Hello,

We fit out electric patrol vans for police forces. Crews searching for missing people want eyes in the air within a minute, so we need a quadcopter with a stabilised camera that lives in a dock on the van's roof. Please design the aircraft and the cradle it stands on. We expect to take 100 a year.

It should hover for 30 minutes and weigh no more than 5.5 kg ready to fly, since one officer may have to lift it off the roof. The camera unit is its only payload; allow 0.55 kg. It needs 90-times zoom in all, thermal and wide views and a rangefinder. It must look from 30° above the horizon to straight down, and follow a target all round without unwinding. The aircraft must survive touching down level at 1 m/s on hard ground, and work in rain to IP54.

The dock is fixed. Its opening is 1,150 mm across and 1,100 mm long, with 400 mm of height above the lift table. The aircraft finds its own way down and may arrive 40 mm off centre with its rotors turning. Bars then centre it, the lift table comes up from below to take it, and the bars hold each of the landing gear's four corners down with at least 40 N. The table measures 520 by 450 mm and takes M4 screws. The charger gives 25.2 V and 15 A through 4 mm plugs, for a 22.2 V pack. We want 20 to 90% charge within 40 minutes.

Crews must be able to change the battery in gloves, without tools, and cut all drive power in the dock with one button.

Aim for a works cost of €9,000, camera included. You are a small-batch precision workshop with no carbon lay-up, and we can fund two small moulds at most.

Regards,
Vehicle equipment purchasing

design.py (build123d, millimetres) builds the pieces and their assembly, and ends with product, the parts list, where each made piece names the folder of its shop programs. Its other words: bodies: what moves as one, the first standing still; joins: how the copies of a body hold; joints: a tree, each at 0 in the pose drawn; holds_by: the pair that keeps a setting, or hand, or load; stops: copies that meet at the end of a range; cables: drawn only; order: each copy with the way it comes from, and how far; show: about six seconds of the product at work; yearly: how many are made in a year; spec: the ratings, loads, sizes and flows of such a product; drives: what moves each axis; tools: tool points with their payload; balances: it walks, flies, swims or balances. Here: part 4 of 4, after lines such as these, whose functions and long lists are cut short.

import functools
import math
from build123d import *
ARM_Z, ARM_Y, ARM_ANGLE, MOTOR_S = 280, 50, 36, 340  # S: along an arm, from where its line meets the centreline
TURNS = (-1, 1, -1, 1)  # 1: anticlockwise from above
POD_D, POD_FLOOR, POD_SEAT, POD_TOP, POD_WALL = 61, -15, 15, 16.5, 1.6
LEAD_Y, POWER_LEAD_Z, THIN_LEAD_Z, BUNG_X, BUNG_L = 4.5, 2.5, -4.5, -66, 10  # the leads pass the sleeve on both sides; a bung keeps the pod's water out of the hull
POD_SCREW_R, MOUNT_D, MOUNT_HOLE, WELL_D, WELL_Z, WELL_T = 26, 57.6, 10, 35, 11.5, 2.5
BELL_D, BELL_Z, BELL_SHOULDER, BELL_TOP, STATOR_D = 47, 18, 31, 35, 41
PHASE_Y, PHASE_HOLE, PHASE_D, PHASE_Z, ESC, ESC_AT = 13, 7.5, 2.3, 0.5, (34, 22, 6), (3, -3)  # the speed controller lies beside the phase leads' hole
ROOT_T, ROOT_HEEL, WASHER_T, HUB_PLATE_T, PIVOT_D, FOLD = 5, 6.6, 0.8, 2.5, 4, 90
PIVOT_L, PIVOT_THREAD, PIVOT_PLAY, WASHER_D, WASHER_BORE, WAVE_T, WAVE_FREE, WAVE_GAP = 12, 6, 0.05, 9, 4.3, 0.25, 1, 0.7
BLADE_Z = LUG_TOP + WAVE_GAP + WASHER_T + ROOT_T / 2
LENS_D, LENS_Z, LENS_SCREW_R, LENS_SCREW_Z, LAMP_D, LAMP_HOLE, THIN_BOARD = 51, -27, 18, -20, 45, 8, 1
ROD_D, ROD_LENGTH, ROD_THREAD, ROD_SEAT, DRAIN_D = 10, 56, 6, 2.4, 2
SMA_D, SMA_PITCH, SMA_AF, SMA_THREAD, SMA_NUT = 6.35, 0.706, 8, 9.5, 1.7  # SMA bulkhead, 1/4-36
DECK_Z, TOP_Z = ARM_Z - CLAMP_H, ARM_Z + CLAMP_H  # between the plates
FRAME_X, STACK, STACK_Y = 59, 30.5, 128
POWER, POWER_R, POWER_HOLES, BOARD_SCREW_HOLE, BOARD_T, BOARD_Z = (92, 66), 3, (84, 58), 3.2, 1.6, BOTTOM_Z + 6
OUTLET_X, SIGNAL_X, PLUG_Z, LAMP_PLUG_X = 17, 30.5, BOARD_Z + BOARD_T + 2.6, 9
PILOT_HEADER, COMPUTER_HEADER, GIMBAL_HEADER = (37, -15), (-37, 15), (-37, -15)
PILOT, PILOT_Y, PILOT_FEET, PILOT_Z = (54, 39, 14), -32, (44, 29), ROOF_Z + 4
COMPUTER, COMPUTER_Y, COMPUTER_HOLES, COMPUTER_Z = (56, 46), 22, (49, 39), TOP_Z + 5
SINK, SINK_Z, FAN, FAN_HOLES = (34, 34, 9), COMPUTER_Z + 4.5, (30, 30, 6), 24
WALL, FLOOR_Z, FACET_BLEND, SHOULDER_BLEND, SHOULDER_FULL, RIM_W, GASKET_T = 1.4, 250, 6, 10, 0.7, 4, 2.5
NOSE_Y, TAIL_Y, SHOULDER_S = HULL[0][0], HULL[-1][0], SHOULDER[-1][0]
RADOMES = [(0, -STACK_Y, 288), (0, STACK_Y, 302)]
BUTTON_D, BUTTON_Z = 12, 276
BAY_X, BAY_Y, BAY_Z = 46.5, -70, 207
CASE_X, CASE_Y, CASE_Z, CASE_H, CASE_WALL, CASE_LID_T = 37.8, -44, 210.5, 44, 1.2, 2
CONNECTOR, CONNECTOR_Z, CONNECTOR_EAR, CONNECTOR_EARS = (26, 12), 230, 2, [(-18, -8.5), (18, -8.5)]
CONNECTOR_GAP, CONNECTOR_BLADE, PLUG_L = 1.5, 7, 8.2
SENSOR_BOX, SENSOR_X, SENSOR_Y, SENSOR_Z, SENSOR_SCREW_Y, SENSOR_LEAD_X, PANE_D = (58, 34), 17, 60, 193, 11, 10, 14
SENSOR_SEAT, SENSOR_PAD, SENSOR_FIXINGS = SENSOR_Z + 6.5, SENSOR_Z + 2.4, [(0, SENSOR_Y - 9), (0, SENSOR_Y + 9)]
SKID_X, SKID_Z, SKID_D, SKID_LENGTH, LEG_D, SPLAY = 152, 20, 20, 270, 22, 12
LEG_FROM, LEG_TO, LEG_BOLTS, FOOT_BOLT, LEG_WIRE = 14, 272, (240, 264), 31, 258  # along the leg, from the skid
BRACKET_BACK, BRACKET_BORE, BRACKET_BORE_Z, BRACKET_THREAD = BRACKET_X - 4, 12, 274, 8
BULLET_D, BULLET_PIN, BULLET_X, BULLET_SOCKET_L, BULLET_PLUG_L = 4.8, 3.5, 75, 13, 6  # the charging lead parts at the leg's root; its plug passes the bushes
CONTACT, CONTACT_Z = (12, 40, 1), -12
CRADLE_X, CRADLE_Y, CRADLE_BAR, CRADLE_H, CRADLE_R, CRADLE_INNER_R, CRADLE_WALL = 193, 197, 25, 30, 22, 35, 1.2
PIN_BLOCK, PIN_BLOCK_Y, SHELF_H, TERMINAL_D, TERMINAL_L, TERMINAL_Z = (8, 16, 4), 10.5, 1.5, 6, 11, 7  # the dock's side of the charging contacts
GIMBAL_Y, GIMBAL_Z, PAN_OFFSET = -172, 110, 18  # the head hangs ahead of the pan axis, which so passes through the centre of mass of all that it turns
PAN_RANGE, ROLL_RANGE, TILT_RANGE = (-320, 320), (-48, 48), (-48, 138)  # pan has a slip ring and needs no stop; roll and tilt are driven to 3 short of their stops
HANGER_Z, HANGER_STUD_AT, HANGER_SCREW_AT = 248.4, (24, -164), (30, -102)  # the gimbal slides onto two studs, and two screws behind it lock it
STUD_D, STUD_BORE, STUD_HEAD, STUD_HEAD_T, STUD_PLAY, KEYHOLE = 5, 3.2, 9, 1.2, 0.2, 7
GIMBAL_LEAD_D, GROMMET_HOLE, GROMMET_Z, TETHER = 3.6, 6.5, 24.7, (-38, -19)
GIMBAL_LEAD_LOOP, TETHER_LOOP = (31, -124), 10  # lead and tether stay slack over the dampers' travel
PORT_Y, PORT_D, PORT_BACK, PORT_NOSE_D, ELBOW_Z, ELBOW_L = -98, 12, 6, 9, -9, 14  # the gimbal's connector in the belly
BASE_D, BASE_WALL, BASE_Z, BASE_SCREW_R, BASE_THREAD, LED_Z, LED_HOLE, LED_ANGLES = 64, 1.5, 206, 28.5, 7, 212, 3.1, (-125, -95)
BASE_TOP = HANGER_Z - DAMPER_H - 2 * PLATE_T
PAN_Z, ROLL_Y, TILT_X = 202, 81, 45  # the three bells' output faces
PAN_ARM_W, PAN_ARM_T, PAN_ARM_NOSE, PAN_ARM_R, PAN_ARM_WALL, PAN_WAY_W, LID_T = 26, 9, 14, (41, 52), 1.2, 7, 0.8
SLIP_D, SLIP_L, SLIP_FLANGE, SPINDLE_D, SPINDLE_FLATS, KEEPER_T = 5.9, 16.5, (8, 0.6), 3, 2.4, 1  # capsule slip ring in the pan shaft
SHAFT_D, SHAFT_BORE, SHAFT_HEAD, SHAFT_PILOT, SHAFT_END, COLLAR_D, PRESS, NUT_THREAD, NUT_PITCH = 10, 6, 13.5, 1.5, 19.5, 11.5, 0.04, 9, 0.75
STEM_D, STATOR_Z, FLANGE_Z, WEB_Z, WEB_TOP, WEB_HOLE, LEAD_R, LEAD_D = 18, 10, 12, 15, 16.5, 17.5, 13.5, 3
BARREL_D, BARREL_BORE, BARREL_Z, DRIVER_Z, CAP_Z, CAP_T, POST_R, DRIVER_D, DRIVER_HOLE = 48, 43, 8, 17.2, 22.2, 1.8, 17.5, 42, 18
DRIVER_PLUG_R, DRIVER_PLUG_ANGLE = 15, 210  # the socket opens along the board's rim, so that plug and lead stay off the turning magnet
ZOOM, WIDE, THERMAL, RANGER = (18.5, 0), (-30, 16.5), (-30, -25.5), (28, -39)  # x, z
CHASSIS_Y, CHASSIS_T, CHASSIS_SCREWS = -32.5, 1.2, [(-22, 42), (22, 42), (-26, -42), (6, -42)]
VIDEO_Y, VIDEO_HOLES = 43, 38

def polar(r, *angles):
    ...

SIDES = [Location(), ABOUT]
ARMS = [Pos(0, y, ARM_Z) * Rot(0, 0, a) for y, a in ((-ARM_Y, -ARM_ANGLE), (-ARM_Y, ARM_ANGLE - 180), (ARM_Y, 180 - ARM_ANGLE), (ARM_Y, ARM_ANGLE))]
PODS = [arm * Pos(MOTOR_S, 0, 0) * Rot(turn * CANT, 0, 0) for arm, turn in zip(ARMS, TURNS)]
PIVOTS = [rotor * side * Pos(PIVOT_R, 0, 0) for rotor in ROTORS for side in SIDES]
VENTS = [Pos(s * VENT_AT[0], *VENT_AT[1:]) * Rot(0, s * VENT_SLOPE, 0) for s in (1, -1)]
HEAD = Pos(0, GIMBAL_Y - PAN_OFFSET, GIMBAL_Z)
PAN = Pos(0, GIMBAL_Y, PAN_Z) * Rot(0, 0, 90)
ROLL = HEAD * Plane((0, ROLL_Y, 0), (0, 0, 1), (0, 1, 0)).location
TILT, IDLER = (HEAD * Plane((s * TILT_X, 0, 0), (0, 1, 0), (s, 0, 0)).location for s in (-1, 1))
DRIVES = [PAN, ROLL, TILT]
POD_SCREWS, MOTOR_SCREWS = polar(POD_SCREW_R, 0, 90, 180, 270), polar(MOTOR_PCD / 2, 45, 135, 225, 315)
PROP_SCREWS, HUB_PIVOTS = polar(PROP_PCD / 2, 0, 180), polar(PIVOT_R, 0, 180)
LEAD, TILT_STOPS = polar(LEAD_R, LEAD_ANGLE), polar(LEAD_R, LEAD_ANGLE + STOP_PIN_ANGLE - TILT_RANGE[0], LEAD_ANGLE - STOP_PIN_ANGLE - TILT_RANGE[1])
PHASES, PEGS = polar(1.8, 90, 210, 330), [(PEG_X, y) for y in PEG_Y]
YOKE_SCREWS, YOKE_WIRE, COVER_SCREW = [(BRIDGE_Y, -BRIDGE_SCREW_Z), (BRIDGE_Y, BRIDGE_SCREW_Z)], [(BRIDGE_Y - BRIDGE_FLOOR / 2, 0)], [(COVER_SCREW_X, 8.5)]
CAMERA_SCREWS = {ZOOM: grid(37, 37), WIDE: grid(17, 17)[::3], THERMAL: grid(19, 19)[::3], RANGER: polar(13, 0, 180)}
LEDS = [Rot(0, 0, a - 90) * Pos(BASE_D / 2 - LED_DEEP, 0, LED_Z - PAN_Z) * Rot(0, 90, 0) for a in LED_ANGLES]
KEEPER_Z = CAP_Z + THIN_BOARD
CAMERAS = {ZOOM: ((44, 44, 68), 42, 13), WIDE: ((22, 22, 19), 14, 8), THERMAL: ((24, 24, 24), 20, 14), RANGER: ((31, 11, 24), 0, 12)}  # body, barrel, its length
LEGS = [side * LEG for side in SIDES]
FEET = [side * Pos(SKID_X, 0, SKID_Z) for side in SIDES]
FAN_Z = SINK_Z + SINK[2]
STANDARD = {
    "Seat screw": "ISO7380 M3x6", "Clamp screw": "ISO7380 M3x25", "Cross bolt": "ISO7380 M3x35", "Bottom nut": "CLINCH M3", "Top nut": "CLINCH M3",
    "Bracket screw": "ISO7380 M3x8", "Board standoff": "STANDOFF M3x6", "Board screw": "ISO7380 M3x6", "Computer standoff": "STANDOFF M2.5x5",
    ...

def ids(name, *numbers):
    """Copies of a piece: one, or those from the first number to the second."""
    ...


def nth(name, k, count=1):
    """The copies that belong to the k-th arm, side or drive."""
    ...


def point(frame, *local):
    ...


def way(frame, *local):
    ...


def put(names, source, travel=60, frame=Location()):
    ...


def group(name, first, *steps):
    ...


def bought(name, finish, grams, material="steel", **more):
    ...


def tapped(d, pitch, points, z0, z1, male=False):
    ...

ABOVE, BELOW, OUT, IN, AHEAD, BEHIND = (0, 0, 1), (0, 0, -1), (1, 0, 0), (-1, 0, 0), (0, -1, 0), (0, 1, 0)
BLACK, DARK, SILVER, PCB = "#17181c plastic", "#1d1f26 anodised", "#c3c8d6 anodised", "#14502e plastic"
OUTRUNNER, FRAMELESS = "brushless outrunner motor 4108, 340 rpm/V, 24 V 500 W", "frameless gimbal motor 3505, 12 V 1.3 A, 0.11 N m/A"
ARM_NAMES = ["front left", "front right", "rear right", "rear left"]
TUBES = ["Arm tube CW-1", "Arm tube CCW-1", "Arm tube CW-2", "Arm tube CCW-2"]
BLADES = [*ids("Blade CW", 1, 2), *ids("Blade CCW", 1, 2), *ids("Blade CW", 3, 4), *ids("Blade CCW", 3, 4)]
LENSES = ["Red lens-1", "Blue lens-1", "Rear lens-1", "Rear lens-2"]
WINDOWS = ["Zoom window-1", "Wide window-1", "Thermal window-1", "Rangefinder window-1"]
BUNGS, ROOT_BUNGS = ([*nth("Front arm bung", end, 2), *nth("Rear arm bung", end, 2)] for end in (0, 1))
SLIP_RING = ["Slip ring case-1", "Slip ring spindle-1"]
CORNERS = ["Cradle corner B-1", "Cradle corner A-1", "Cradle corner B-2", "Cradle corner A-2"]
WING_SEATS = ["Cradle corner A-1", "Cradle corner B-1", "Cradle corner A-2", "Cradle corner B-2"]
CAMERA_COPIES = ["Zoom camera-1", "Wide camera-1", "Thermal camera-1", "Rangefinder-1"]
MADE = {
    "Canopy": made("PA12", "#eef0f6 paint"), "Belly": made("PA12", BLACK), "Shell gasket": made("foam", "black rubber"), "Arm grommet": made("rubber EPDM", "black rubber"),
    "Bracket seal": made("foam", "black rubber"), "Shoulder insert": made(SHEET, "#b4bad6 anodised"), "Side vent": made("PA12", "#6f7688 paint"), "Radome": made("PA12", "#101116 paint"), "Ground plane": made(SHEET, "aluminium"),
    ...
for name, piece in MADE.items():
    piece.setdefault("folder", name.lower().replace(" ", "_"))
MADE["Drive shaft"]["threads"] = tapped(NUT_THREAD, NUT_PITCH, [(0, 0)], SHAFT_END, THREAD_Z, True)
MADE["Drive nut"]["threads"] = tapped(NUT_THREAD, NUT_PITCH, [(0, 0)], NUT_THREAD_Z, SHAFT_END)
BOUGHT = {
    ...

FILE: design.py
    "Motor stator": bought(OUTRUNNER, "copper", 72, threads=tapped(3, 0.5, MOTOR_SCREWS, WELL_Z, BELL_Z - 1.5)),
    "Motor rotor": bought(OUTRUNNER, "#7d8196 paint", 45, threads=tapped(3, 0.5, PROP_SCREWS, BELL_TOP, 30.6)),
    "Motor bearing outer ring": bought(OUTRUNNER, "steel", 1.1), "Motor bearing inner ring": bought(OUTRUNNER, "steel", 0.6), "Motor circlip": bought(OUTRUNNER, "steel", 0.1),
    "Thermal pad": bought("adhesive thermal pad 20 x 18 x 1", "#d9a0b4 rubber", 1, "silicone"),
    "Speed controller": bought("brushless speed controller 6S 40 A, potted", PCB, 12, "FR4"),
    "Antenna jack": bought("SMA bulkhead jack with pigtail", "gold", 3, "brass", threads=tapped(SMA_D, SMA_PITCH, [(0, 0)], 0, -SMA_THREAD, True)),
    "Jack nut": bought("panel nut 1/4-36", "gold", 0.4, "brass", threads=tapped(SMA_D, SMA_PITCH, [(0, 0)], 0, SMA_NUT)),
    "Rod antenna": bought("2.4 GHz rod antenna, SMA", BLACK, 7, "plastic", threads=tapped(SMA_D, SMA_PITCH, [(0, 0)], 0, -ROD_THREAD)),
    "Blade screw": bought("shoulder screw 4 x 12, M3", "blackened steel", 2.2, threads=tapped(3, 0.5, [(0, 0)], -PIVOT_L, -PIVOT_L - PIVOT_THREAD, True)),
    "Wave washer": bought(f"wave spring washer {WASHER_BORE} x {WASHER_D} x {WAVE_T} of 17-7PH, one wave, {WAVE_FREE} high when free, 24 N at {WAVE_GAP}", "stainless steel", 0.1, "stainless spring steel"),
    **{name: bought("spacer tube 4.5 x 3.1 x 30", "aluminium", 0.7, "aluminium") for name in ("Pod sleeve", "Foot sleeve")},
    "Leg sleeve": bought("spacer tube 6 x 4.2 x 22", "aluminium", 0.9, "aluminium"),
    "Leg plug": bought("tube end plug 22", BLACK, 1, "plastic"),
    "Skid cap": bought("foam rubber skid cap for a 20 tube, with a 7.5 cushion of 50 N/mm", "black rubber", 1.5, "foam"),
    "Arm sleeve": bought("nylon spacer tube 4.5 x 3.1 x 24.4", "white plastic", 0.2, "plastic"),
    "Phase seal": bought("split silicone cable seal 3 x 2.3, for a bore of 7.5", "black rubber", 0.1, "silicone"),
    "Battery buffer": bought("self-adhesive foam pad 12 x 20 x 6", "black rubber", 0.3, "foam"),
    "Charge socket": bought("insulated bullet socket 3.5, 30 A", BLACK, 0.8, "brass"), "Charge plug": bought("insulated bullet plug 3.5, 30 A", BLACK, 0.7, "brass"),
    "Dock contact": bought("spring contact block, 6 gold-plated plungers of 4 A and 1 N, pressed in by 1.2 of their 2 mm stroke", "gold", 1.5, "brass"),
    "Dock terminal": bought("4 mm panel socket, 32 A", "nickel", 2.2, "brass", threads=tapped(TERMINAL_D, 0.75, [(0, 0)], 0, -TERMINAL_L, True)),
    "Terminal nut": bought("panel nut M6 x 0.75", "nickel", 0.4, "brass", threads=tapped(TERMINAL_D, 0.75, [(0, 0)], 0, 2)),
    "Radio sink": bought("heat sink 22 x 22 x 7 with thermal tape", "aluminium", 3.2, "aluminium"),
    **{name: bought(f"adhesive thermal gap pad {size}, 6 W/m K", "#d9a0b4 rubber", grams, "silicone") for name, size, grams in (
        ("Radio pad", "22 x 22 x 5", 7), ("Chip pad", "22 x 22 x 2", 2.8), ("Bar pad", "25 x 5 x 2", 0.7), ("Zoom pad", "25 x 36 x 1.2", 3.1))},
    **{name: bought("capsule slip ring 5.9 x 17, 12 ways of 1.5 A, for 100 Mbit Ethernet", BLACK, grams, "plastic") for name, grams in (("Slip ring case", 2), ("Slip ring spindle", 1))},
    "Cable grommet": bought("rubber sealing grommet for a 3.6 cable, a 6.5 hole and a 1.5 wall", "black rubber", 0.2, "rubber"),
    **{name: bought("slit foam cable bung 24 x 10, set in sealant", "grey rubber", 0.3, "foam") for name in ("Front arm bung", "Rear arm bung")},
    "Lead seal": bought("rubber cable seal 4.4, for a bore of 12", "black rubber", 0.8, "rubber"),
    **{name: bought("split nylon cable bush 5.2 x 6 x 2.5", BLACK, 0.1, "plastic") for name in ("Cable bush", "Leg bush")},
    "Foot bush": bought("nylon cable bush 5.2 x 6 x 22", BLACK, 0.2, "plastic"),
    "Vent mesh": bought("water-repellent vent mesh with adhesive rim", "#2a2c33 plastic", 0.3, "plastic"),
    "Damper": bought("silicone gimbal damper ball 18 x 14", "black rubber", 3, "silicone"),
    "Status lamp": {"bought": "LED 3", "finish": "#1fc98f plastic"},
    "Gimbal controller": bought("three-axis gimbal controller board, 22.2 V 1 W, with CAN, a serial bus for its axes, an Ethernet way through and a converter to 12 V 5 A", PCB, 8, "FR4"),
    "Drive stator": bought(FRAMELESS, "copper", 21), "Drive rotor": bought(FRAMELESS, "steel", 10),
    "Drive bearing outer ring": bought("ball bearing 6700ZZ 10 x 15 x 4", "steel", 1.2), "Drive bearing inner ring": bought("ball bearing 6700ZZ 10 x 15 x 4", "steel", 0.7),
    "Encoder magnet": bought("ring magnet 17 x 12 x 2.8, diametral", "nickel", 2.4),
    **{name: bought(f"hexagon spacer M2 x {high}, male and female", "brass", 0.4, "brass",
                    threads=[*tapped(2, 0.4, [(0, 0)], high, high - 3.4), *tapped(2, 0.4, [(0, 0)], 0, high - 10, True)]) for name, high in (("Drive post", 4), ("Idler post", 5))},
    "Video board": bought("video encoder board with inertial sensor, 12 V 3 W", PCB, 10, "FR4"),
    **{name: bought(kind, BLACK, grams, "plastic", threads=tapped(2, 0.4, CAMERA_SCREWS[centre], 0, -5)) for name, kind, grams, centre in (
        ("Zoom camera", "zoom block camera, 10 x optical, 90 x in all, 12 V 2.5 W", 105, ZOOM), ("Wide camera", "wide-angle camera module, 5 V 0.8 W", 10, WIDE),
        ("Thermal camera", "thermal camera core 640 x 512, 5 V 1 W", 25, THERMAL), ("Rangefinder", "laser rangefinder module, 5 V 0.8 W", 10, RANGER))},
    # The head's camera windows are clear to their cameras and look dark from outside
    "Zoom window": bought("coated glass window 49 x 1", "#07080c plastic", 4.7, "glass"), "Wide window": bought("coated glass window 25 x 1", "#07080c plastic", 1.2, "glass"),
    "Thermal window": bought("germanium window 27 x 1", "#0b0b12 plastic", 3, "glass"), "Rangefinder window": bought("filter glass 23 x 9 x 1", "#cdeee6 plastic", 0.5, "glass"),
    # Flange sealant lies under the gimbal plate, caps, covers, bell faces, idler hub, head sink and motor bases, and fills the holes of the hanger screws and of the stator and lamp leads
    # Each screw in a metal thread, and each drive nut once its preload is set, has threadlocker; no join is named for it
    **{name: {"bought": size} for name, size in STANDARD.items()}}


def turning(k):
    """What turns with the bell of the k-th gimbal drive."""
    return [*(c for name in ("Drive rotor", "Drive bell", "Drive shaft", "Drive nut", "Encoder magnet") for c in nth(name, k)), *nth("Drive bearing inner ring", k, 2)]


def standing(k):
    """What stands with its housing."""
    return [*(c for name in ("Drive housing", "Drive stator", "Driver board") for c in nth(name, k)), *nth("Drive post", k, 3), *nth("Drive bearing outer ring", k, 2)]


def bearing(n):
    return [*ids("Drive bearing outer ring", n), *ids("Drive bearing inner ring", n)]


def motor(k):
    return [*nth("Motor stator", k), *nth("Motor rotor", k), *nth("Motor bearing outer ring", k, 2), *nth("Motor bearing inner ring", k, 2), *nth("Motor circlip", k)]


def arm_steps(k):
    pod, arm = PODS[k], ARMS[k]
    lens = [group(f"lens {k + 1}", LENSES[k], put(nth("Antenna jack", k - 2), ABOVE, 25, pod), put(nth("Jack nut", k - 2), BELOW, 15, pod),
                  put(nth("Rod antenna", k - 2), BELOW, 20, pod))] if k > 1 else []
    return [
        group(f"drive {k + 1}", *nth("Motor plate", k), put(motor(k), ABOVE, 30, pod), put(nth("Motor screw", k, 4), BELOW, 15, pod),
              put(nth("Phase seal", k), BELOW, 10, pod), put(nth("Thermal pad", k), BELOW, 10, pod), put(nth("Speed controller", k), BELOW, 10, pod)),
        *lens,
        group(f"arm {k + 1}", TUBES[k], put(nth("Arm grommet", k), IN, 90, arm), put(nth("Arm sleeve", k), ABOVE, 30),
              put([ROOT_BUNGS[k]], IN, 15, arm), put([BUNGS[k]], OUT, 50, arm), put(nth("Motor pod", k), OUT, 40, arm),
              put(nth("Pod sleeve", k), ABOVE, 40, pod), put(nth("Pod bolt", k), ABOVE, 40, pod), put(nth("Pod nut", k), BELOW, 10, pod),
              put(nth("Pod insert", k, 4), ABOVE, 10, pod), put([f"@drive {k + 1}"], ABOVE, 30, pod),
              put(nth("Pod screw", k, 4), ABOVE, 30, pod), put(nth("Lamp board", k), BELOW, 10, pod), put([f"@lens {k + 1}" if lens else LENSES[k]], BELOW, 20, pod),
              put(nth("Lens screw", k, 3), BELOW, 20, pod))]


def propeller_steps(k):
    """Built on the bench from two blades matched by weight, and balanced there."""
    pod = PODS[k]
    stack = (nth("Wave washer", k, 2), nth("Blade washer", k, 2), BLADES[2 * k:2 * k + 2], nth("Blade washer", k + 4, 2), nth("Hub plate", k), nth("Blade screw", k, 2))
    return [group(f"propeller {k + 1}", *nth("Blade hub", k), *(put(names, ABOVE, 30, pod) for names in stack), put(nth("Blade nut", k, 2), BELOW, 10, pod)),
            put([f"@propeller {k + 1}"], ABOVE, 30, pod), put(nth("Hub screw", k, 2), ABOVE, 30, pod)]


def gear_steps(k):
    """The charging lead is plugged in while the leg stands off its bracket; its slack then goes back into the leg."""
    side, leg = SIDES[k], LEGS[k]
    return [
        group(f"gear {k + 1}", *nth("Skid", k), put(nth("Foot tee", k), BEHIND, 170), put(nth("Foot bush", k), BELOW, 30), put(nth("Charge contact", k), BELOW, 10),
              put(nth("Skid cap", 2 * k), AHEAD, 25, side), put(nth("Skid cap", 2 * k + 1), BEHIND, 25, side), put(nth("Leg", k), ABOVE, 50, leg),
              put(nth("Foot sleeve", k), OUT, 40, leg), put(nth("Foot bolt", k), OUT, 45, leg), put(nth("Foot nut", k), IN, 15, leg),
              put(nth("Leg bush", k), IN, 10, leg), put(nth("Leg sleeve", k, 2), AHEAD, 30, side), put(nth("Leg plug", k), ABOVE, 15, leg)),
        put(nth("Charge plug", k), OUT, 45, side), put([f"@gear {k + 1}"], OUT, 60, side), put(nth("Leg bolt", k, 2), AHEAD, 45, side), put(nth("Leg nut", k, 2), BEHIND, 15, side)]


def drive_steps(k, name):
    drive = DRIVES[k]
    return [
        group(f"{name} bell", *nth("Drive bell", k), put(nth("Drive shaft", k), BELOW, 25, drive), put(nth("Drive rotor", k), ABOVE, 25, drive)),
        group(f"{name} drive", *nth("Drive housing", k), put(nth("Drive stator", k), BELOW, 15, drive), put(bearing(2 * k + 1), BELOW, 10, drive),
              put(bearing(2 * k + 2), ABOVE, 10, drive), put([f"@{name} bell"], BELOW, 25, drive), put(nth("Drive nut", k), ABOVE, 10, drive),
              put(nth("Encoder magnet", k), ABOVE, 10, drive))]


def board_steps(k):
    return [put(names, ABOVE, 30, DRIVES[k]) for names in (nth("Driver board", k), nth("Drive post", k, 3))]


def cover_steps(k):
    """Cover and cap of the tilt or the idler side."""
    return [put(names, ABOVE, 20, (TILT, IDLER)[k]) for names in (nth("Yoke cover", k), nth("Cover screw", k), nth("Drive cap", k), nth("Cap screw", k, 3))]


ORDER = [
    {"put": ["Belly-1"]}, put(ids("Belly insert", 1, 6), ABOVE, 20), put(["Battery socket-1"], ABOVE), put(ids("Socket screw", 1, 2), ABOVE),
    {"put": ids("Battery buffer", 1, 2), "path": [[0, 2, 0], [0, 0, 60]]},
    {"put": ["Battery collar-1"], "path": [[0, -12, 0], [0, 0, 70]]}, put(["Gimbal socket-1"], BELOW, 15), put(["Socket nut-1"], ABOVE, 30),
    group("sensors", "Sensor housing-1", *(put(names, ABOVE, 20) for names in (ids("Belly window", 1, 2), ["Landing camera-1", "Height sensor-1"], ids("Sensor screw", 1, 4)))),
    put(["Sensor gasket-1"], BELOW, 20), put(["@sensors"], BELOW, 20), put(ids("Housing screw", 1, 2), BELOW, 20), put(["Shell gasket-1"], ABOVE, 30),
    group("lower frame", "Bottom plate-1", put(ids("Bottom nut", 1, 4), BELOW, 10), put(ids("Bottom nut", 5, 8), ABOVE, 10), put(ids("Board standoff", 1, 12), BELOW, 12),
          put(ids("Clamp seat", 1, 8), ABOVE, 20), put(ids("Seat screw", 1, 16), BELOW, 15), put(ids("Leg bracket", 1, 2), ABOVE, 40), put(ids("Bracket screw", 1, 4), BELOW, 15),
          *(put(nth(name, k), OUT, 55, side) for name in ("Lead seal", "Charge socket") for k, side in enumerate(SIDES))),
    put(["@lower frame"], ABOVE, 40), put(ids("Belly screw", 1, 6), ABOVE, 40), put(ids("Hanger stud", 1, 2), BELOW, 30), put(ids("Hanger screw", 1, 2), BELOW, 30),
    *(put(names, ABOVE, 40) for names in (["Radio pad-1"], ["Power board-1", "Satellite receiver-1", "Radio-1"], ids("Board screw", 1, 12), ["Radio sink-1"])),
    *(step for k in range(4) for step in (*arm_steps(k), put([f"@arm {k + 1}"], ABOVE, 50))),
    put(ids("Clamp cap", 1, 8), ABOVE, 30),
    group("upper frame", "Top plate-1", put(ids("Top nut", 1, 8), BELOW, 10), put(ids("Computer standoff", 1, 4), BELOW, 12)),
    put(["@upper frame"], ABOVE, 20), put([*ids("Clamp screw", 1, 16), *ids("Cross bolt", 1, 4), *ids("Bracket screw", 5, 8)], ABOVE, 45),
    *(put(names, ABOVE, 30) for names in (ids("Silicone mount", 1, 4), ["Flight controller-1", "Video computer-1"], ids("Computer screw", 1, 4), ["Heat sink-1"], ["Fan-1"], ids("Fan screw", 1, 2))),
    *(group(f"antenna {k + 1}", *nth("Ground plane", k), put(nth("Satellite antenna", k), ABOVE, 10), put(nth("Helix screw", k, 2), BELOW, 10)) for k in range(2)),
    *(group(f"vent {k + 1}", *nth("Side vent", k), put(nth("Vent mesh", k), BELOW, 5, vent)) for k, vent in enumerate(VENTS)),
    group("canopy", "Canopy-1", put(["@vent 1"], ABOVE, 15, VENTS[0]), put(["@vent 2"], ABOVE, 15, VENTS[1]), put(["Stop button-1"], BEHIND, 30),
          {"put": ["Button nut-1"], "path": [[0, -18, 0], [0, 0, -40]]}, put(ids("Bracket seal", 1, 2), BELOW, 30),
          put(ids("Radome seal", 1, 2), ABOVE, 45), put(["@antenna 1"], ABOVE, 45), put(["@antenna 2"], ABOVE, 45), put(ids("Radome", 1, 2), ABOVE, 50),
          put(ids("Radome screw", 1, 6), BELOW, 50), put(ids("Shoulder insert", 1, 4), ABOVE)),
    put(["@canopy"], ABOVE, 70), put([*ids("Shoulder bolt", 1, 8), *ids("Lug screw", 1, 4)], ABOVE),
    *gear_steps(0), *gear_steps(1),
    *drive_steps(0, "pan"), *drive_steps(1, "roll"), *drive_steps(2, "tilt"),
    group("cameras", "Camera chassis-1", put(CAMERA_COPIES, BEHIND, 25), put(ids("Camera screw", 1, 10), AHEAD, 25), put(["Zoom pad-1"], ABOVE, 30), put(["Heat bar-1"], ABOVE, 30),
          put(ids("Bar screw", 1, 2), AHEAD, 25)),
    group("bezel", "Head bezel-1", put(WINDOWS, BEHIND, 20)),
    group("idler", "Drive housing-4", put(bearing(7), BELOW, 10, IDLER), put(["Housing stop pin-1"], ABOVE, 15, IDLER)),
    group("idler hub", "Idler hub-1", put(ids("Hub stop pin", 1, 2), ABOVE, 15, IDLER)),
    group("head", "Head shell-1", put(ids("Bezel insert", 1, 3), AHEAD, 10), put(["@tilt drive"], IN, 20), put(ids("Tilt screw", 1, 4), OUT, 110), put(["@idler hub"], OUT, 15),
          put(ids("Idler screw", 1, 4), OUT, 20), put(["Head sink-1"], BEHIND, 15), put(ids("Sink screw", 1, 4), BEHIND, 20),
          *(put(names, AHEAD, 100) for names in (["Chip pad-1", "Bar pad-1"], ["Video board-1"], ids("Video screw", 1, 2)))),
    group("pan arm", "Pan arm-1", put(["Pan cover-1"], OUT, 20), put(["Pan skirt-1"], ABOVE, 15)),
    group("bridge", "Yoke bridge-1", put(ids("Yoke dowel", 1, 2), IN, 10), put(ids("Yoke dowel", 3, 4), OUT, 10)),
    # The slip ring's three leads are drawn through each link as it goes on. Their plugs, 5 x 2.8, pass the 6 bores one at a time, and the yoke covers and the caps go on only when all are plugged in.
    group("gimbal", "Pan housing-1", *(put(nth("Status lamp", k), BELOW, 8, PAN * led) for k, led in enumerate(LEDS)), put(["Cable grommet-1"], BEHIND, 10),
          put(["@pan drive"], BELOW, 25), *board_steps(0), put(SLIP_RING, ABOVE, 35), put(["@pan arm"], BELOW, 20), put(ids("Pan screw", 1, 4), BELOW, 20),
          put(["@roll drive"], AHEAD, 30), *board_steps(1), put(["@bridge"], AHEAD, 20), put(ids("Bell screw", 1, 4), AHEAD, 20),
          put(["Yoke arm-1"], IN, 25), put(ids("Yoke screw", 1, 2), IN, 20), put(["Cable bush-1"], IN, 15), put(["Bridge cover-1"], AHEAD, 20), put(["@head"], OUT, 25), *board_steps(2),
          put(["@idler"], OUT, 15), put(["Yoke arm-2"], OUT, 25), put(ids("Yoke screw", 3, 4), OUT, 20), put(ids("Idler post", 1, 3), OUT, 20),
          put(["@cameras"], AHEAD, 85), put(ids("Chassis screw", 1, 4), AHEAD, 30), put(["Head gasket-1"], AHEAD, 20), put(["@bezel"], AHEAD, 20), put(ids("Bezel screw", 1, 3), AHEAD, 25),
          *cover_steps(0), *cover_steps(1), put(["Roll cap-1"], BEHIND, 10), put(ids("Roll cap screw", 1, 3), BEHIND, 15),
          *(put(names, ABOVE, 30) for names in (["Gimbal controller-1"], ["Spindle keeper-1"], ids("Controller screw", 1, 3), ["Gimbal plate-1"], ids("Base screw", 1, 4))),
          put(ids("Damper", 1, 4), ABOVE, 10), put(["Hanger plate-1"], ABOVE, 10)),
    {"put": ["@gimbal"], "path": [[0, -KEYHOLE, 0], [0, 0, -8], [0, -160, 0]]}, put(ids("Hanger screw", 3, 4), BELOW, 40), put(["Gimbal plug-1"], BELOW, 15),
    group("battery", "Battery case-1", {"put": ["Battery plug-1"], "path": [[0, 6, 0], [0, 0, 50]]}, put(["Cell pack-1"], ABOVE, 50), put(["Battery lid-1"], ABOVE, 10)),
    put(["@battery"], BEHIND, 240),
    *(step for k in range(4) for step in propeller_steps(k)),
    group("cradle", CORNERS[0], *(put([corner], ABOVE, 40) for corner in CORNERS[1:]), put(ids("Cradle splice", 1, 4), BELOW, 30), put(ids("Splice screw", 1, 8), BELOW, 40),
          put(ids("Wing plate", 1, 4), ABOVE, 20), put(ids("Dock contact", 1, 2), ABOVE, 40), put(["Dock terminal-1"], OUT, 15), put(["Dock terminal-2"], IN, 15),
          *({"put": nth("Terminal nut", k), "path": [way(side, -TERMINAL_L, 0, 0), [0, 0, -20]]} for k, side in enumerate(SIDES))),
    put(["@cradle"], BELOW, 40)]

JOINS = [
    *([c, "Bottom plate-1", "press"] for c in ids("Bottom nut", 1, 8) + ids("Board standoff", 1, 12)),
    *([c, "Top plate-1", "press"] for c in ids("Top nut", 1, 8) + ids("Computer standoff", 1, 4)),
    *([c, "Belly-1", "press"] for c in ids("Belly insert", 1, 6)), *([c, "Sensor housing-1", "glue"] for c in ids("Belly window", 1, 2)),
    *([c, "Belly-1", "glue"] for c in ("Battery collar-1", "Sensor gasket-1", *ids("Battery buffer", 1, 2))),
    ["Radio pad-1", "Bottom plate-1", "glue"], ["Radio sink-1", "Radio-1", "glue"], ["Chip pad-1", "Head sink-1", "glue"], ["Bar pad-1", "Head sink-1", "glue"], ["Zoom pad-1", "Zoom camera-1", "glue"],
    ["Pan cover-1", "Pan arm-1", "glue"], ["Pan skirt-1", "Pan arm-1", "glue"], ["Bridge cover-1", "Yoke bridge-1", "glue"], ["Slip ring case-1", "Drive shaft-1", "glue"],
    *([c, "Yoke bridge-1", "press"] for c in ids("Yoke dowel", 1, 4)), *([c, "Idler hub-1", "press"] for c in ids("Hub stop pin", 1, 2)), ["Housing stop pin-1", "Drive housing-4", "press"],
    *([c, "Canopy-1", "glue"] for c in ids("Side vent", 1, 2) + ids("Bracket seal", 1, 2) + ids("Shoulder insert", 1, 4)), ["Cable bush-1", "Yoke arm-1", "press"],
    *([c, other, "glue"] for c in ids("Silicone mount", 1, 4) for other in ("Top plate-1", "Flight controller-1")), ["Heat sink-1", "Video computer-1", "glue"],
    *([c, "Battery case-1", "glue"] for c in ("Cell pack-1", "Battery plug-1", "Battery lid-1")), ["Battery case-1", "Belly-1", "snap"], ["Cable grommet-1", "Pan housing-1", "snap"],
    ["Gimbal plug-1", "Gimbal socket-1", "press"],  # it latches inside its sleeve
    *([cap, corner, "rests"] for cap, corner in zip(ids("Skid cap", 1, 4), CORNERS)),
    *(join for k in range(4) for join in (
        [*nth("Motor pod", k), TUBES[k], "glue"], [BUNGS[k], TUBES[k], "glue"], *([c, *nth("Motor pod", k), "press"] for c in nth("Pod insert", k, 4)),
        *([*nth("Thermal pad", k), *nth(other, k), "glue"] for other in ("Motor plate", "Speed controller")),
        [ROOT_BUNGS[k], TUBES[k], "glue"], [*nth("Arm sleeve", k), TUBES[k], "glue"], [*nth("Phase seal", k), *nth("Motor plate", k), "press"], [*nth("Wing plate", k), WING_SEATS[k], "glue"])),
    *(join for k in range(2) for join in (
        [*nth("Vent mesh", k), *nth("Side vent", k), "glue"], [*nth("Lead seal", k), *nth("Leg bracket", k), "press"],
        [*nth("Charge socket", k), *nth("Lead seal", k), "press"], [*nth("Charge plug", k), *nth("Charge socket", k), "press"], [*nth("Dock contact", k), *nth("Cradle corner A", k), "glue"],
        [*nth("Leg plug", k), *nth("Leg", k), "press"], [*nth("Charge contact", k), *nth("Foot tee", k), "glue"],
        [*nth("Leg bush", k), *nth("Leg", k), "press"], [*nth("Foot bush", k), *nth("Skid", k), "press"],
        *([c, *nth("Skid", k), "glue"] for c in nth("Foot tee", k) + nth("Skid cap", k, 2)), *([c, *nth("Leg", k), "glue"] for c in nth("Leg sleeve", k, 2)))),
    *([c, plate, "snap"] for c in ids("Damper", 1, 4) for plate in ("Hanger plate-1", "Gimbal plate-1")), *([c, "Pan housing-1", "glue"] for c in ids("Status lamp", 1, 2)),
    *([*nth(a, k), *nth(b, k), how] for k in range(3) for a, b, how in (
        ("Drive shaft", "Drive bell", "press"), ("Drive rotor", "Drive bell", "glue"), ("Drive stator", "Drive housing", "glue"), ("Encoder magnet", "Drive nut", "glue"))),
    *([f"Drive bearing outer ring-{n + 1}", *nth("Drive housing", n // 2), "glue"] for n in range(7)), ["Drive bearing inner ring-7", "Idler hub-1", "glue"],
    *([f"Drive bearing inner ring-{n + 1}", *nth("Drive shaft", n // 2), "glue"] for n in range(6)),
    *([c, "Head shell-1", "press"] for c in ids("Bezel insert", 1, 3)), *([c, "Head bezel-1", "glue"] for c in WINDOWS)]

BODIES = {
    "frame": [],
    **{f"{name} rotor": [*motor(k)[1:2], *motor(k)[4:], *nth("Blade hub", k), *nth("Hub plate", k), *nth("Hub screw", k, 2), *nth("Blade screw", k, 2),
                         *nth("Blade nut", k, 2), *nth("Wave washer", k, 2), *nth("Blade washer", k, 2), *nth("Blade washer", k + 4, 2)] for k, name in enumerate(ARM_NAMES)},
    **{f"blade {n + 1}": [blade] for n, blade in enumerate(BLADES)},
    "pan arm": ["Pan arm-1", "Pan cover-1", "Pan skirt-1", "Slip ring case-1", *turning(0), *standing(1), *ids("Pan screw", 1, 4), "Roll cap-1", *ids("Roll cap screw", 1, 3)],
    "yoke": ["Yoke bridge-1", *turning(1), *standing(2), *ids("Bell screw", 1, 4), *ids("Yoke arm", 1, 2), *ids("Yoke cover", 1, 2), *ids("Yoke screw", 1, 4), *ids("Cover screw", 1, 2),
             "Bridge cover-1", *ids("Yoke dowel", 1, 4), "Housing stop pin-1", *ids("Drive cap", 1, 2), *ids("Cap screw", 1, 6), "Drive housing-4", "Drive bearing outer ring-7", *ids("Idler post", 1, 3), "Cable bush-1"],
    "head": ["Head shell-1", "Head bezel-1", "Head gasket-1", *turning(2), *ids("Tilt screw", 1, 4), "Idler hub-1", "Drive bearing inner ring-7", *ids("Idler screw", 1, 4),
             "Video board-1", *ids("Video screw", 1, 2), "Camera chassis-1", *ids("Chassis screw", 1, 4), *CAMERA_COPIES, *ids("Camera screw", 1, 10), *WINDOWS,
             *ids("Bezel insert", 1, 3), *ids("Bezel screw", 1, 3), *ids("Hub stop pin", 1, 2),
             "Head sink-1", *ids("Sink screw", 1, 4), "Heat bar-1", *ids("Bar screw", 1, 2), "Chip pad-1", "Bar pad-1", "Zoom pad-1"]}


def stretch(body, frame, *corners):
    return [(body, (frame * Pos(*corner)).position) for corner in corners]


def fixed(*corners):
    return stretch("frame", Location(), *corners)


def cable(d, colour, *stretches):
    """A lead through corners, each rounded to four diameters."""
    nodes = [node for part in stretches for node in part]
    runs = [b - a for (_, a), (_, b) in zip(nodes, nodes[1:])]
    ways = [run.normalized() for run in runs]
    marks = [(*nodes[0], ways[0])]
    for k, (body, corner) in enumerate(nodes[1:-1]):
        back = min(4 * d * math.tan(math.radians(ways[k].get_angle(ways[k + 1])) / 2) + 0.3, 0.95 * (corner - marks[-1][1]).length, 0.7 * runs[k + 1].length)
        marks += [(body, corner - ways[k] * back, ways[k]), (body, corner + ways[k + 1] * back, ways[k + 1])]
    marks.append((*nodes[-1], ways[-1]))
    return {"d": d, "finish": f"{colour} rubber", "through": [[body, [round(v, 2) for v in p], [round(v, 4) for v in w]] for body, p, w in marks]}


def arm_cables(k):
    pod = PODS[k]
    sx, sy = (1, -1, -1, 1)[k], (-1, -1, 1, 1)[k]
    near, edge, esc_z = -sx * sy * LEAD_Y, sy * (POWER[1] / 2 + 1), WELL_Z - WELL_T - 1
    leads = [cable(3, colour, fixed((sx * (OUTLET_X + s * 2.5), edge, PLUG_Z)),
                   stretch("frame", pod, (20 - MOTOR_S, s * near, POWER_LEAD_Z), (-45, s * near, POWER_LEAD_Z), (ESC_AT[0] - ESC[0] / 2, s * near, esc_z - 1.7))) for s, colour in ((1, "red"), (-1, "black"))]
    leads.append(cable(1.8, "white", fixed((sx * SIGNAL_X, edge, PLUG_Z - 0.6), (sx * SIGNAL_X, sy * 42, PLUG_Z - 0.6), (sx * 21, sy * 51, PLUG_Z)),
                       stretch("frame", pod, (21 - MOTOR_S, near, THIN_LEAD_Z), (-24, near, THIN_LEAD_Z), (-8, near, esc_z - 4))))
    leads += [cable(PHASE_D, "black", stretch("frame", pod, (x, PHASE_Y + y, BELL_Z + 0.5), (x, PHASE_Y + y, PHASE_Z), (2 * x, 1, PHASE_Z))) for x, y in PHASES]
    leads += [cable(1.2, colour, stretch("frame", pod, (6, 4 + y, esc_z - 5), (LAMP_PLUG_X, y, POD_FLOOR + 5.7))) for y, colour in ((1, "yellow"), (-1, "black"))]
    if sy > 0:
        leads.append(cable(1.8, "grey", fixed((sx * 6, STACK_Y - 11, BOARD_Z + 6)),
                           stretch("frame", pod, (10 - MOTOR_S, -near, THIN_LEAD_Z), (-24, -near, THIN_LEAD_Z), (0, 0, THIN_LEAD_Z), (0, 0, LENS_Z + ROD_SEAT + 7))))
    return leads


def gimbal_run(side, reach):
    """From the slip ring down the pan arm to the roll barrel; on through the roll shaft and the yoke to the tilt barrel; on through the tilt shaft."""
    over, off, middle = CAP_Z - 0.9, -1.6, PAN_Z - GIMBAL_Z - PAN_ARM_T / 2
    parts = [stretch("pan arm", PAN, (0, side, SHAFT_END - SLIP_L), (0, side, -PAN_ARM_T / 2)),
             stretch("pan arm", HEAD, (-side, 60, middle), (-side, 82, middle - 12), (-side, 95, middle - 35)), stretch("pan arm", ROLL, (32, -side, 19.2), (21, -side, 19.8), (12, -side, over))]
    if reach > 1:
        parts += [stretch("pan arm", ROLL, (off, -side, over)), stretch("yoke", ROLL, (-side, 1.4, -5)), stretch("yoke", TILT, (YOKE_WIRE[0][0], side, 19.2), (22, side, 19.5), (12, side, over))]
    if reach > 2:
        parts += [stretch("yoke", TILT, (off, side, over)), stretch("head", TILT, (0, 0, -16))]
    return parts


# Rails
#   22.2 V, 65 A peak, 21 A in hover: cell pack > blade connector > 12 AWG > power board (XT60) > XT30 and 14 AWG in each arm > speed controller (40 A) > three phase leads > motor (21 A in its windings at full thrust)
#   12 V, 3 A, converter on the power board, 1.7 A drawn: video computer (which feeds the radio, and fan, landing camera and height sensor at 5 V);
#       four lamp boards (in the arms' signal leads), each behind a fast 250 mA fuse of its own
#   5 V, 3 A, converter on the power board: flight controller, and from it the satellite receiver with its two active antennas
#   22.2 V, 2.8 A peak, behind a 4 A fuse on the power board: socket in the belly > elbow plug > gimbal controller
#   12 V, 5 A, converter on the gimbal controller: two status lamps and the pan driver board; and over two ways of the slip ring each, the roll and tilt driver boards and the video board (0.7 A),
#       which feeds the three cameras and the rangefinder. A driver board takes 1.3 A at peak, and has its own processor and magnetic encoder on a 3.3 V regulator
#   25.2 V, 15 A from the van's charger, 20 to 90% in 34 minutes: terminals of the cradle > spring contacts > left foot plus, right foot minus > 16 AWG and a bullet plug in each leg >
#       outer blades of the battery connector > the pack's charging port. It touches no other rail, and the port keeps the feet dead until a charger is there
# Signal leads, coax and the leads to the gimbal, driver boards, lamps, fan and button have two cores or more in one sheath; each is drawn as one cable
# Signals: flight controller > power board > each speed controller; flight controller <> computer <> radio > coax in the rear arms > rods
#   flight controller (CAN) and computer (Ethernet) <> socket in the belly <> gimbal controller
#   gimbal controller <> two-wire serial bus <> pan driver board, and over two ways of the slip ring the other two and the inertial sensor on the video board; Ethernet takes the last four ways
# The stop button is wired to the pack's signal pins: it opens the pack's switch, which cuts every drive, in the dock too. No axis has a brake.
# While the rotors turn, the crew stops them by radio: the flight controller then disarms the speed controllers.
SIDE_SLOT, LOFT_Z, PAST_MAGNET = 38, TOP_Z - 8, (10, -9.5, CAP_Z - 1.4)
DRIVER_PLUG, PLUG_APPROACH = (tuple((Rot(0, 0, DRIVER_PLUG_ANGLE) * Pos(DRIVER_PLUG_R, ahead, CAP_Z - 2.4)).position) for ahead in (4, 12))
HEADER_Z, PORT_Z = BOARD_Z + BOARD_T + 4, COMPUTER_Z + BOARD_T + 2
NOSE_RUN = [(-45, LOFT_Z), (PORT_Y, LOFT_Z - 12), (PORT_Y, FLOOR_Z + PORT_BACK)]
BAY_RUN_Z, SOCKET_TOP = BAY_Z + WALL + 0.9, (CASE_Y - 10.5, CONNECTOR_Z + CONNECTOR[1] / 2)
CABLES = [
    *(cable(4.2, colour, fixed((x, *SOCKET_TOP), (x, SOCKET_TOP[0], PLUG_Z + 1.5), (x, -POWER[1] / 2 + 4, PLUG_Z + 1.5))) for x, colour in ((3.6, "red"), (-3.6, "black"))),
    *(cable(d, colour, fixed((s * x, CASE_Y + 10, CONNECTOR_Z), (s * x, CASE_Y + PLUG_L, CONNECTOR_Z))) for s, colour in ((1, "red"), (-1, "black")) for x, d in ((3, 4.2), (9, 2.2))),
    *(lead for k in range(4) for lead in arm_cables(k)),

    # charging: terminal to spring contact, foot to bullet plug, bullet socket to battery connector
    *(lead for foot, leg, side, s, colour in zip(FEET, LEGS, SIDES, (1, -1), ("red", "black")) for lead in (
        cable(2.2, colour, stretch("frame", side, (CRADLE_X - TERMINAL_L, PIN_BLOCK_Y, TERMINAL_Z), (CRADLE_X - CRADLE_BAR, PIN_BLOCK_Y, 5), (SKID_X + PIN_BLOCK[0] / 2, PIN_BLOCK_Y, 4))),
        cable(2.2, colour, stretch("frame", foot, (0, 0, CONTACT_Z + CONTACT[2]), (0, 0, 14)), stretch("frame", leg, (-1, 4.5, 26), (-5, 4.5, 200), (-5, 0, 230), (-5, 0, LEG_WIRE - 5)),
              stretch("frame", side, (BULLET_X + BULLET_PLUG_L + 2.5, 0, BRACKET_BORE_Z), (BULLET_X + BULLET_PLUG_L, 0, BRACKET_BORE_Z))),
        cable(2.2, colour, fixed((s * (BULLET_X - BULLET_SOCKET_L), 0, BRACKET_BORE_Z), (s * 46, 0, BRACKET_BORE_Z), (s * 28, -4, LOFT_Z - 3), (s * 8.2, -36, LOFT_Z - 3),
                                 (s * 8.2, SOCKET_TOP[0], LOFT_Z - 5), (s * 8.2, *SOCKET_TOP))))),
    cable(1.5, "orange", fixed((0, TAIL_Y - 16, BUTTON_Z), (4, 145, LOFT_Z + 1), (4, 100, LOFT_Z + 1), (2, 60, LOFT_Z), (11.2, SOCKET_TOP[0], LOFT_Z), (11.2, *SOCKET_TOP))),
    cable(2, "white", fixed((PILOT[0] / 2, PILOT_Y + 9, PILOT_Z + 6), (SIDE_SLOT, PILOT_Y + 12, PILOT_Z + 6), (PILOT_HEADER[0], PILOT_HEADER[1], HEADER_Z))),
    cable(1.5, "white", fixed((PILOT[0] / 2, PILOT_Y - 9, PILOT_Z + 6), (35, PILOT_Y - 9, PILOT_Z + 9), (35, COMPUTER_Y - 8, PORT_Z + 4), (COMPUTER[0] / 2, COMPUTER_Y - 8, PORT_Z))),
    cable(2, "red", fixed((-COMPUTER[0] / 2, COMPUTER_Y - 8, PORT_Z), (-SIDE_SLOT, COMPUTER_Y - 8, PORT_Z), (*COMPUTER_HEADER, HEADER_Z))),
    cable(2, "blue", fixed((COMPUTER[0] / 2, COMPUTER_Y + 8, PORT_Z), (SIDE_SLOT, COMPUTER_Y + 8, PORT_Z), (SIDE_SLOT, COMPUTER_Y + 8, LOFT_Z), (7, 48, LOFT_Z), (7, 100, LOFT_Z),
                           (16, STACK_Y - 4, BOARD_Z + 5.6))),
    cable(1.5, "white", fixed((-16, 4 - STACK_Y, BOARD_Z + 5.6), (-8, -104, 280), (-8, -45, LOFT_Z), (-SIDE_SLOT, PILOT_Y + 9, LOFT_Z), (-SIDE_SLOT, PILOT_Y + 9, PILOT_Z + 6),
                              (-PILOT[0] / 2, PILOT_Y + 9, PILOT_Z + 6))),
    cable(1.8, "grey", fixed(RADOMES[0], (0, -STACK_Y, 279), (15, -STACK_Y, BOARD_Z + 5.6))),
    cable(1.8, "grey", fixed(RADOMES[1], (0, STACK_Y, TOP_Z - 4), (-3, -70, TOP_Z - 4), (6, -96, 280), (16, 4 - STACK_Y, BOARD_Z + 5.6))),
    cable(1.2, "red", fixed((FAN[0] / 2, COMPUTER_Y, FAN_Z + 3), (25.5, COMPUTER_Y, FAN_Z + 3), (25.5, COMPUTER_Y, PORT_Z + 2))),
    *(cable(1.5, "blue", fixed((s * SENSOR_X, SENSOR_Y, SENSOR_SEAT + 5), (s * SENSOR_X, SENSOR_Y, BAY_RUN_Z), (s * SENSOR_X, 45, BAY_RUN_Z), (s * SENSOR_LEAD_X, 28, BAY_RUN_Z),
                               (s * SENSOR_LEAD_X, -63, BAY_RUN_Z), (s * 14, -63, 244), (s * 14, -54, 256), (s * 14, -42, LOFT_Z + 3), (s * SIDE_SLOT, COMPUTER_Y - 1, LOFT_Z + 3),
                               (s * SIDE_SLOT, COMPUTER_Y, PORT_Z), (s * COMPUTER[0] / 2, COMPUTER_Y, PORT_Z))) for s in (-1, 1)),
    # gimbal: supply, Ethernet and CAN to the socket; one lead on to the controller; from there to the pan driver board and the slip ring; from the slip ring to roll, tilt and head
    *(cable(1.3, colour, fixed((GIMBAL_HEADER[0], GIMBAL_HEADER[1] + x, HEADER_Z), (GIMBAL_HEADER[0], GIMBAL_HEADER[1] + x, LOFT_Z), *[(x, y, z) for y, z in NOSE_RUN]))
      for x, colour in ((1.4, "red"), (0, "black"))),
    cable(1.3, "black", fixed((-COMPUTER[0] / 2, COMPUTER_Y + 8, PORT_Z), (-SIDE_SLOT, COMPUTER_Y + 8, PORT_Z), (-SIDE_SLOT, COMPUTER_Y + 8, LOFT_Z), *[(-1.4, y, z) for y, z in NOSE_RUN])),
    cable(1.3, "white", fixed((-PILOT[0] / 2, PILOT_Y - 9, PILOT_Z + 6), (-SIDE_SLOT - 3, PILOT_Y - 9, PILOT_Z + 6), (-SIDE_SLOT - 3, PILOT_Y + 2, PILOT_Z), (-SIDE_SLOT - 3, PILOT_Y + 2, LOFT_Z + 2),
                              *[(-2.8, y, z) for y, z in NOSE_RUN])),
    cable(GIMBAL_LEAD_D, "black", fixed((ELBOW_L, PORT_Y, FLOOR_Z + ELBOW_Z), (GIMBAL_LEAD_LOOP[0], PORT_Y, FLOOR_Z + ELBOW_Z), (*GIMBAL_LEAD_LOOP, PAN_Z + GROMMET_Z),
                                        (0, GIMBAL_LEAD_LOOP[1], PAN_Z + GROMMET_Z)), stretch("frame", PAN, (19, 0, GROMMET_Z))),
    *(cable(1.2, colour, stretch("frame", PAN, (0, s * 0.6, KEEPER_Z + KEEPER_T), (0, s * 0.6, KEEPER_Z + 5.4), (0, s * 7, KEEPER_Z + 5), (0, s * 13, KEEPER_Z + 3))) for s, colour in ((1, "red"), (-1, "black"))),
    cable(1.3, "black", *gimbal_run(0, 3), stretch("head", HEAD, (-28, 28, 0), (-15, VIDEO_Y - BOARD_T, 0))),
    cable(1.3, "grey", *gimbal_run(1.4, 1), stretch("pan arm", ROLL, PAST_MAGNET, PLUG_APPROACH, DRIVER_PLUG)),
    cable(1.3, "grey", *gimbal_run(-1.4, 2), stretch("yoke", TILT, PAST_MAGNET, PLUG_APPROACH, DRIVER_PLUG)),
    cable(1.3, "grey", stretch("frame", PAN, (0, -DRIVER_PLUG_R, CAP_Z), PLUG_APPROACH, DRIVER_PLUG)),
    *(cable(2, "orange", stretch(body, drive, (*LEAD[0], STATOR_Z + 1), (*LEAD[0], DRIVER_Z))) for body, drive in zip(("frame", "pan arm", "yoke"), DRIVES)),
    *(cable(1, "green", stretch("frame", PAN, (*polar(25.4, a - 90)[0], LED_Z - PAN_Z), (*polar(26, b)[0], LED_Z - PAN_Z + 0.5), (*polar(26, b)[0], CAP_Z + 1), (*polar(20, b)[0], CAP_Z + 1.2)))
      for a, b in zip(LED_ANGLES, (158.6, 161.4))),
    *(cable(1.5, "black", stretch("head", HEAD, (x, CHASSIS_Y + CAMERAS[x, z][0][2], z), (x, 28, z), (math.copysign(15, x), VIDEO_Y - BOARD_T, math.copysign(14, z)))) for x, z in (WIDE, THERMAL, RANGER)),
    cable(1.5, "black", stretch("head", HEAD, (16, CHASSIS_Y + CAMERAS[ZOOM][0][2], 0), (16, VIDEO_Y - BOARD_T, 0))),
    # safety tether across the dampers
    cable(0.8, "grey", stretch("frame", Pos(TETHER[0], GIMBAL_Y + TETHER[1], 0), (0, 0, BASE_TOP), (0, 0, BASE_TOP + 5), (0, TETHER_LOOP, BASE_TOP + 5),
                               (0, TETHER_LOOP, HANGER_Z - 5), (0, 0, HANGER_Z - 5), (0, 0, HANGER_Z)))]

SPIN = lambda turns: {f"{name} rotor": 360 * turns * hand for name, hand in zip(ARM_NAMES, TURNS)}
product = {
    "name": "Police vehicle quadcopter",
    "yearly": 100,
    "pieces": {**MADE, **BOUGHT},
    "bodies": BODIES,
    "joins": JOINS,
    "joints": [
        *({"name": f"{name} rotor", "type": "hinge", "on": "frame", "moves": f"{name} rotor", "at": point(pod, 0, 0, BELL_SHOULDER), "axis": way(pod, *ABOVE)} for name, pod in zip(ARM_NAMES, PODS)),
        *({"name": f"fold {n + 1}", "type": "hinge", "on": f"{ARM_NAMES[n // 2]} rotor", "moves": f"blade {n + 1}", "at": point(pivot, 0, 0, BLADE_Z), "axis": way(pivot, *ABOVE),
           "range": [-FOLD, FOLD], "holds_by": [f"Blade washer-{n + 1}", BLADES[n]]} for n, pivot in enumerate(PIVOTS)),
        {"name": "pan", "type": "hinge", "on": "frame", "moves": "pan arm", "at": point(PAN), "axis": [0, 0, 1], "range": list(PAN_RANGE)},
        {"name": "roll", "type": "hinge", "on": "pan arm", "moves": "yoke", "at": point(ROLL), "axis": [0, 1, 0], "range": list(ROLL_RANGE)},
        {"name": "tilt", "type": "hinge", "on": "yoke", "moves": "head", "at": point(HEAD), "axis": [1, 0, 0], "range": list(TILT_RANGE)}],
    "stops": [
        *({"joint": f"fold {n + 1}", "at": end, "between": [blade, *nth("Blade hub", n // 2)]} for n, blade in enumerate(BLADES) for end in (-FOLD, FOLD)),
        *({"joint": "roll", "at": end, "between": ["Yoke bridge-1", "Pan arm-1"]} for end in ROLL_RANGE),
        *({"joint": "tilt", "at": end, "between": [pin, "Housing stop pin-1"]} for end, pin in zip(TILT_RANGE, ids("Hub stop pin", 1, 2)))],
    "drives": [
        *({"joint": f"{name} rotor", "by": motor(k)[:2], "rated": 0.3, "peak": 0.6, "speed": 30000, "brake": False} for k, name in enumerate(ARM_NAMES)),
        *({"joint": name, "by": [*nth("Drive stator", k), *nth("Drive rotor", k)], "rated": 0.08, "peak": 0.14, "speed": speed, "brake": False}
          for k, (name, speed) in enumerate((("pan", 100), ("roll", 180), ("tilt", 100))))],
    "tools": [{"on": "Hanger plate-1", "at": point(HEAD), "payload_kg": 0.55}],
    "balances": True,
    "cables": CABLES,
    "order": ORDER,
    "show": [
        {"move": {**SPIN(2), "tilt": -25}, "seconds": 1},
        {"move": {**SPIN(6), "pan": 70, "tilt": 40}, "seconds": 1.2, "steady": True},
        {"move": {**SPIN(12), "pan": -70, "tilt": 90}, "seconds": 1.5, "steady": True},
        {"move": {**SPIN(16), "pan": 0, "tilt": 0}, "seconds": 1, "steady": True},
        {"move": {**SPIN(18), "roll": 30}, "seconds": 0.5, "steady": True},
        {"move": {**SPIN(21), "roll": -30}, "seconds": 0.7, "steady": True},
        {"move": {**SPIN(22), "roll": 0}, "seconds": 0.5}],
    "spec": {"grams": 4350, "volts": 22.2, "watts": 480, "run_hours": 0.5, "ip": 54},
}
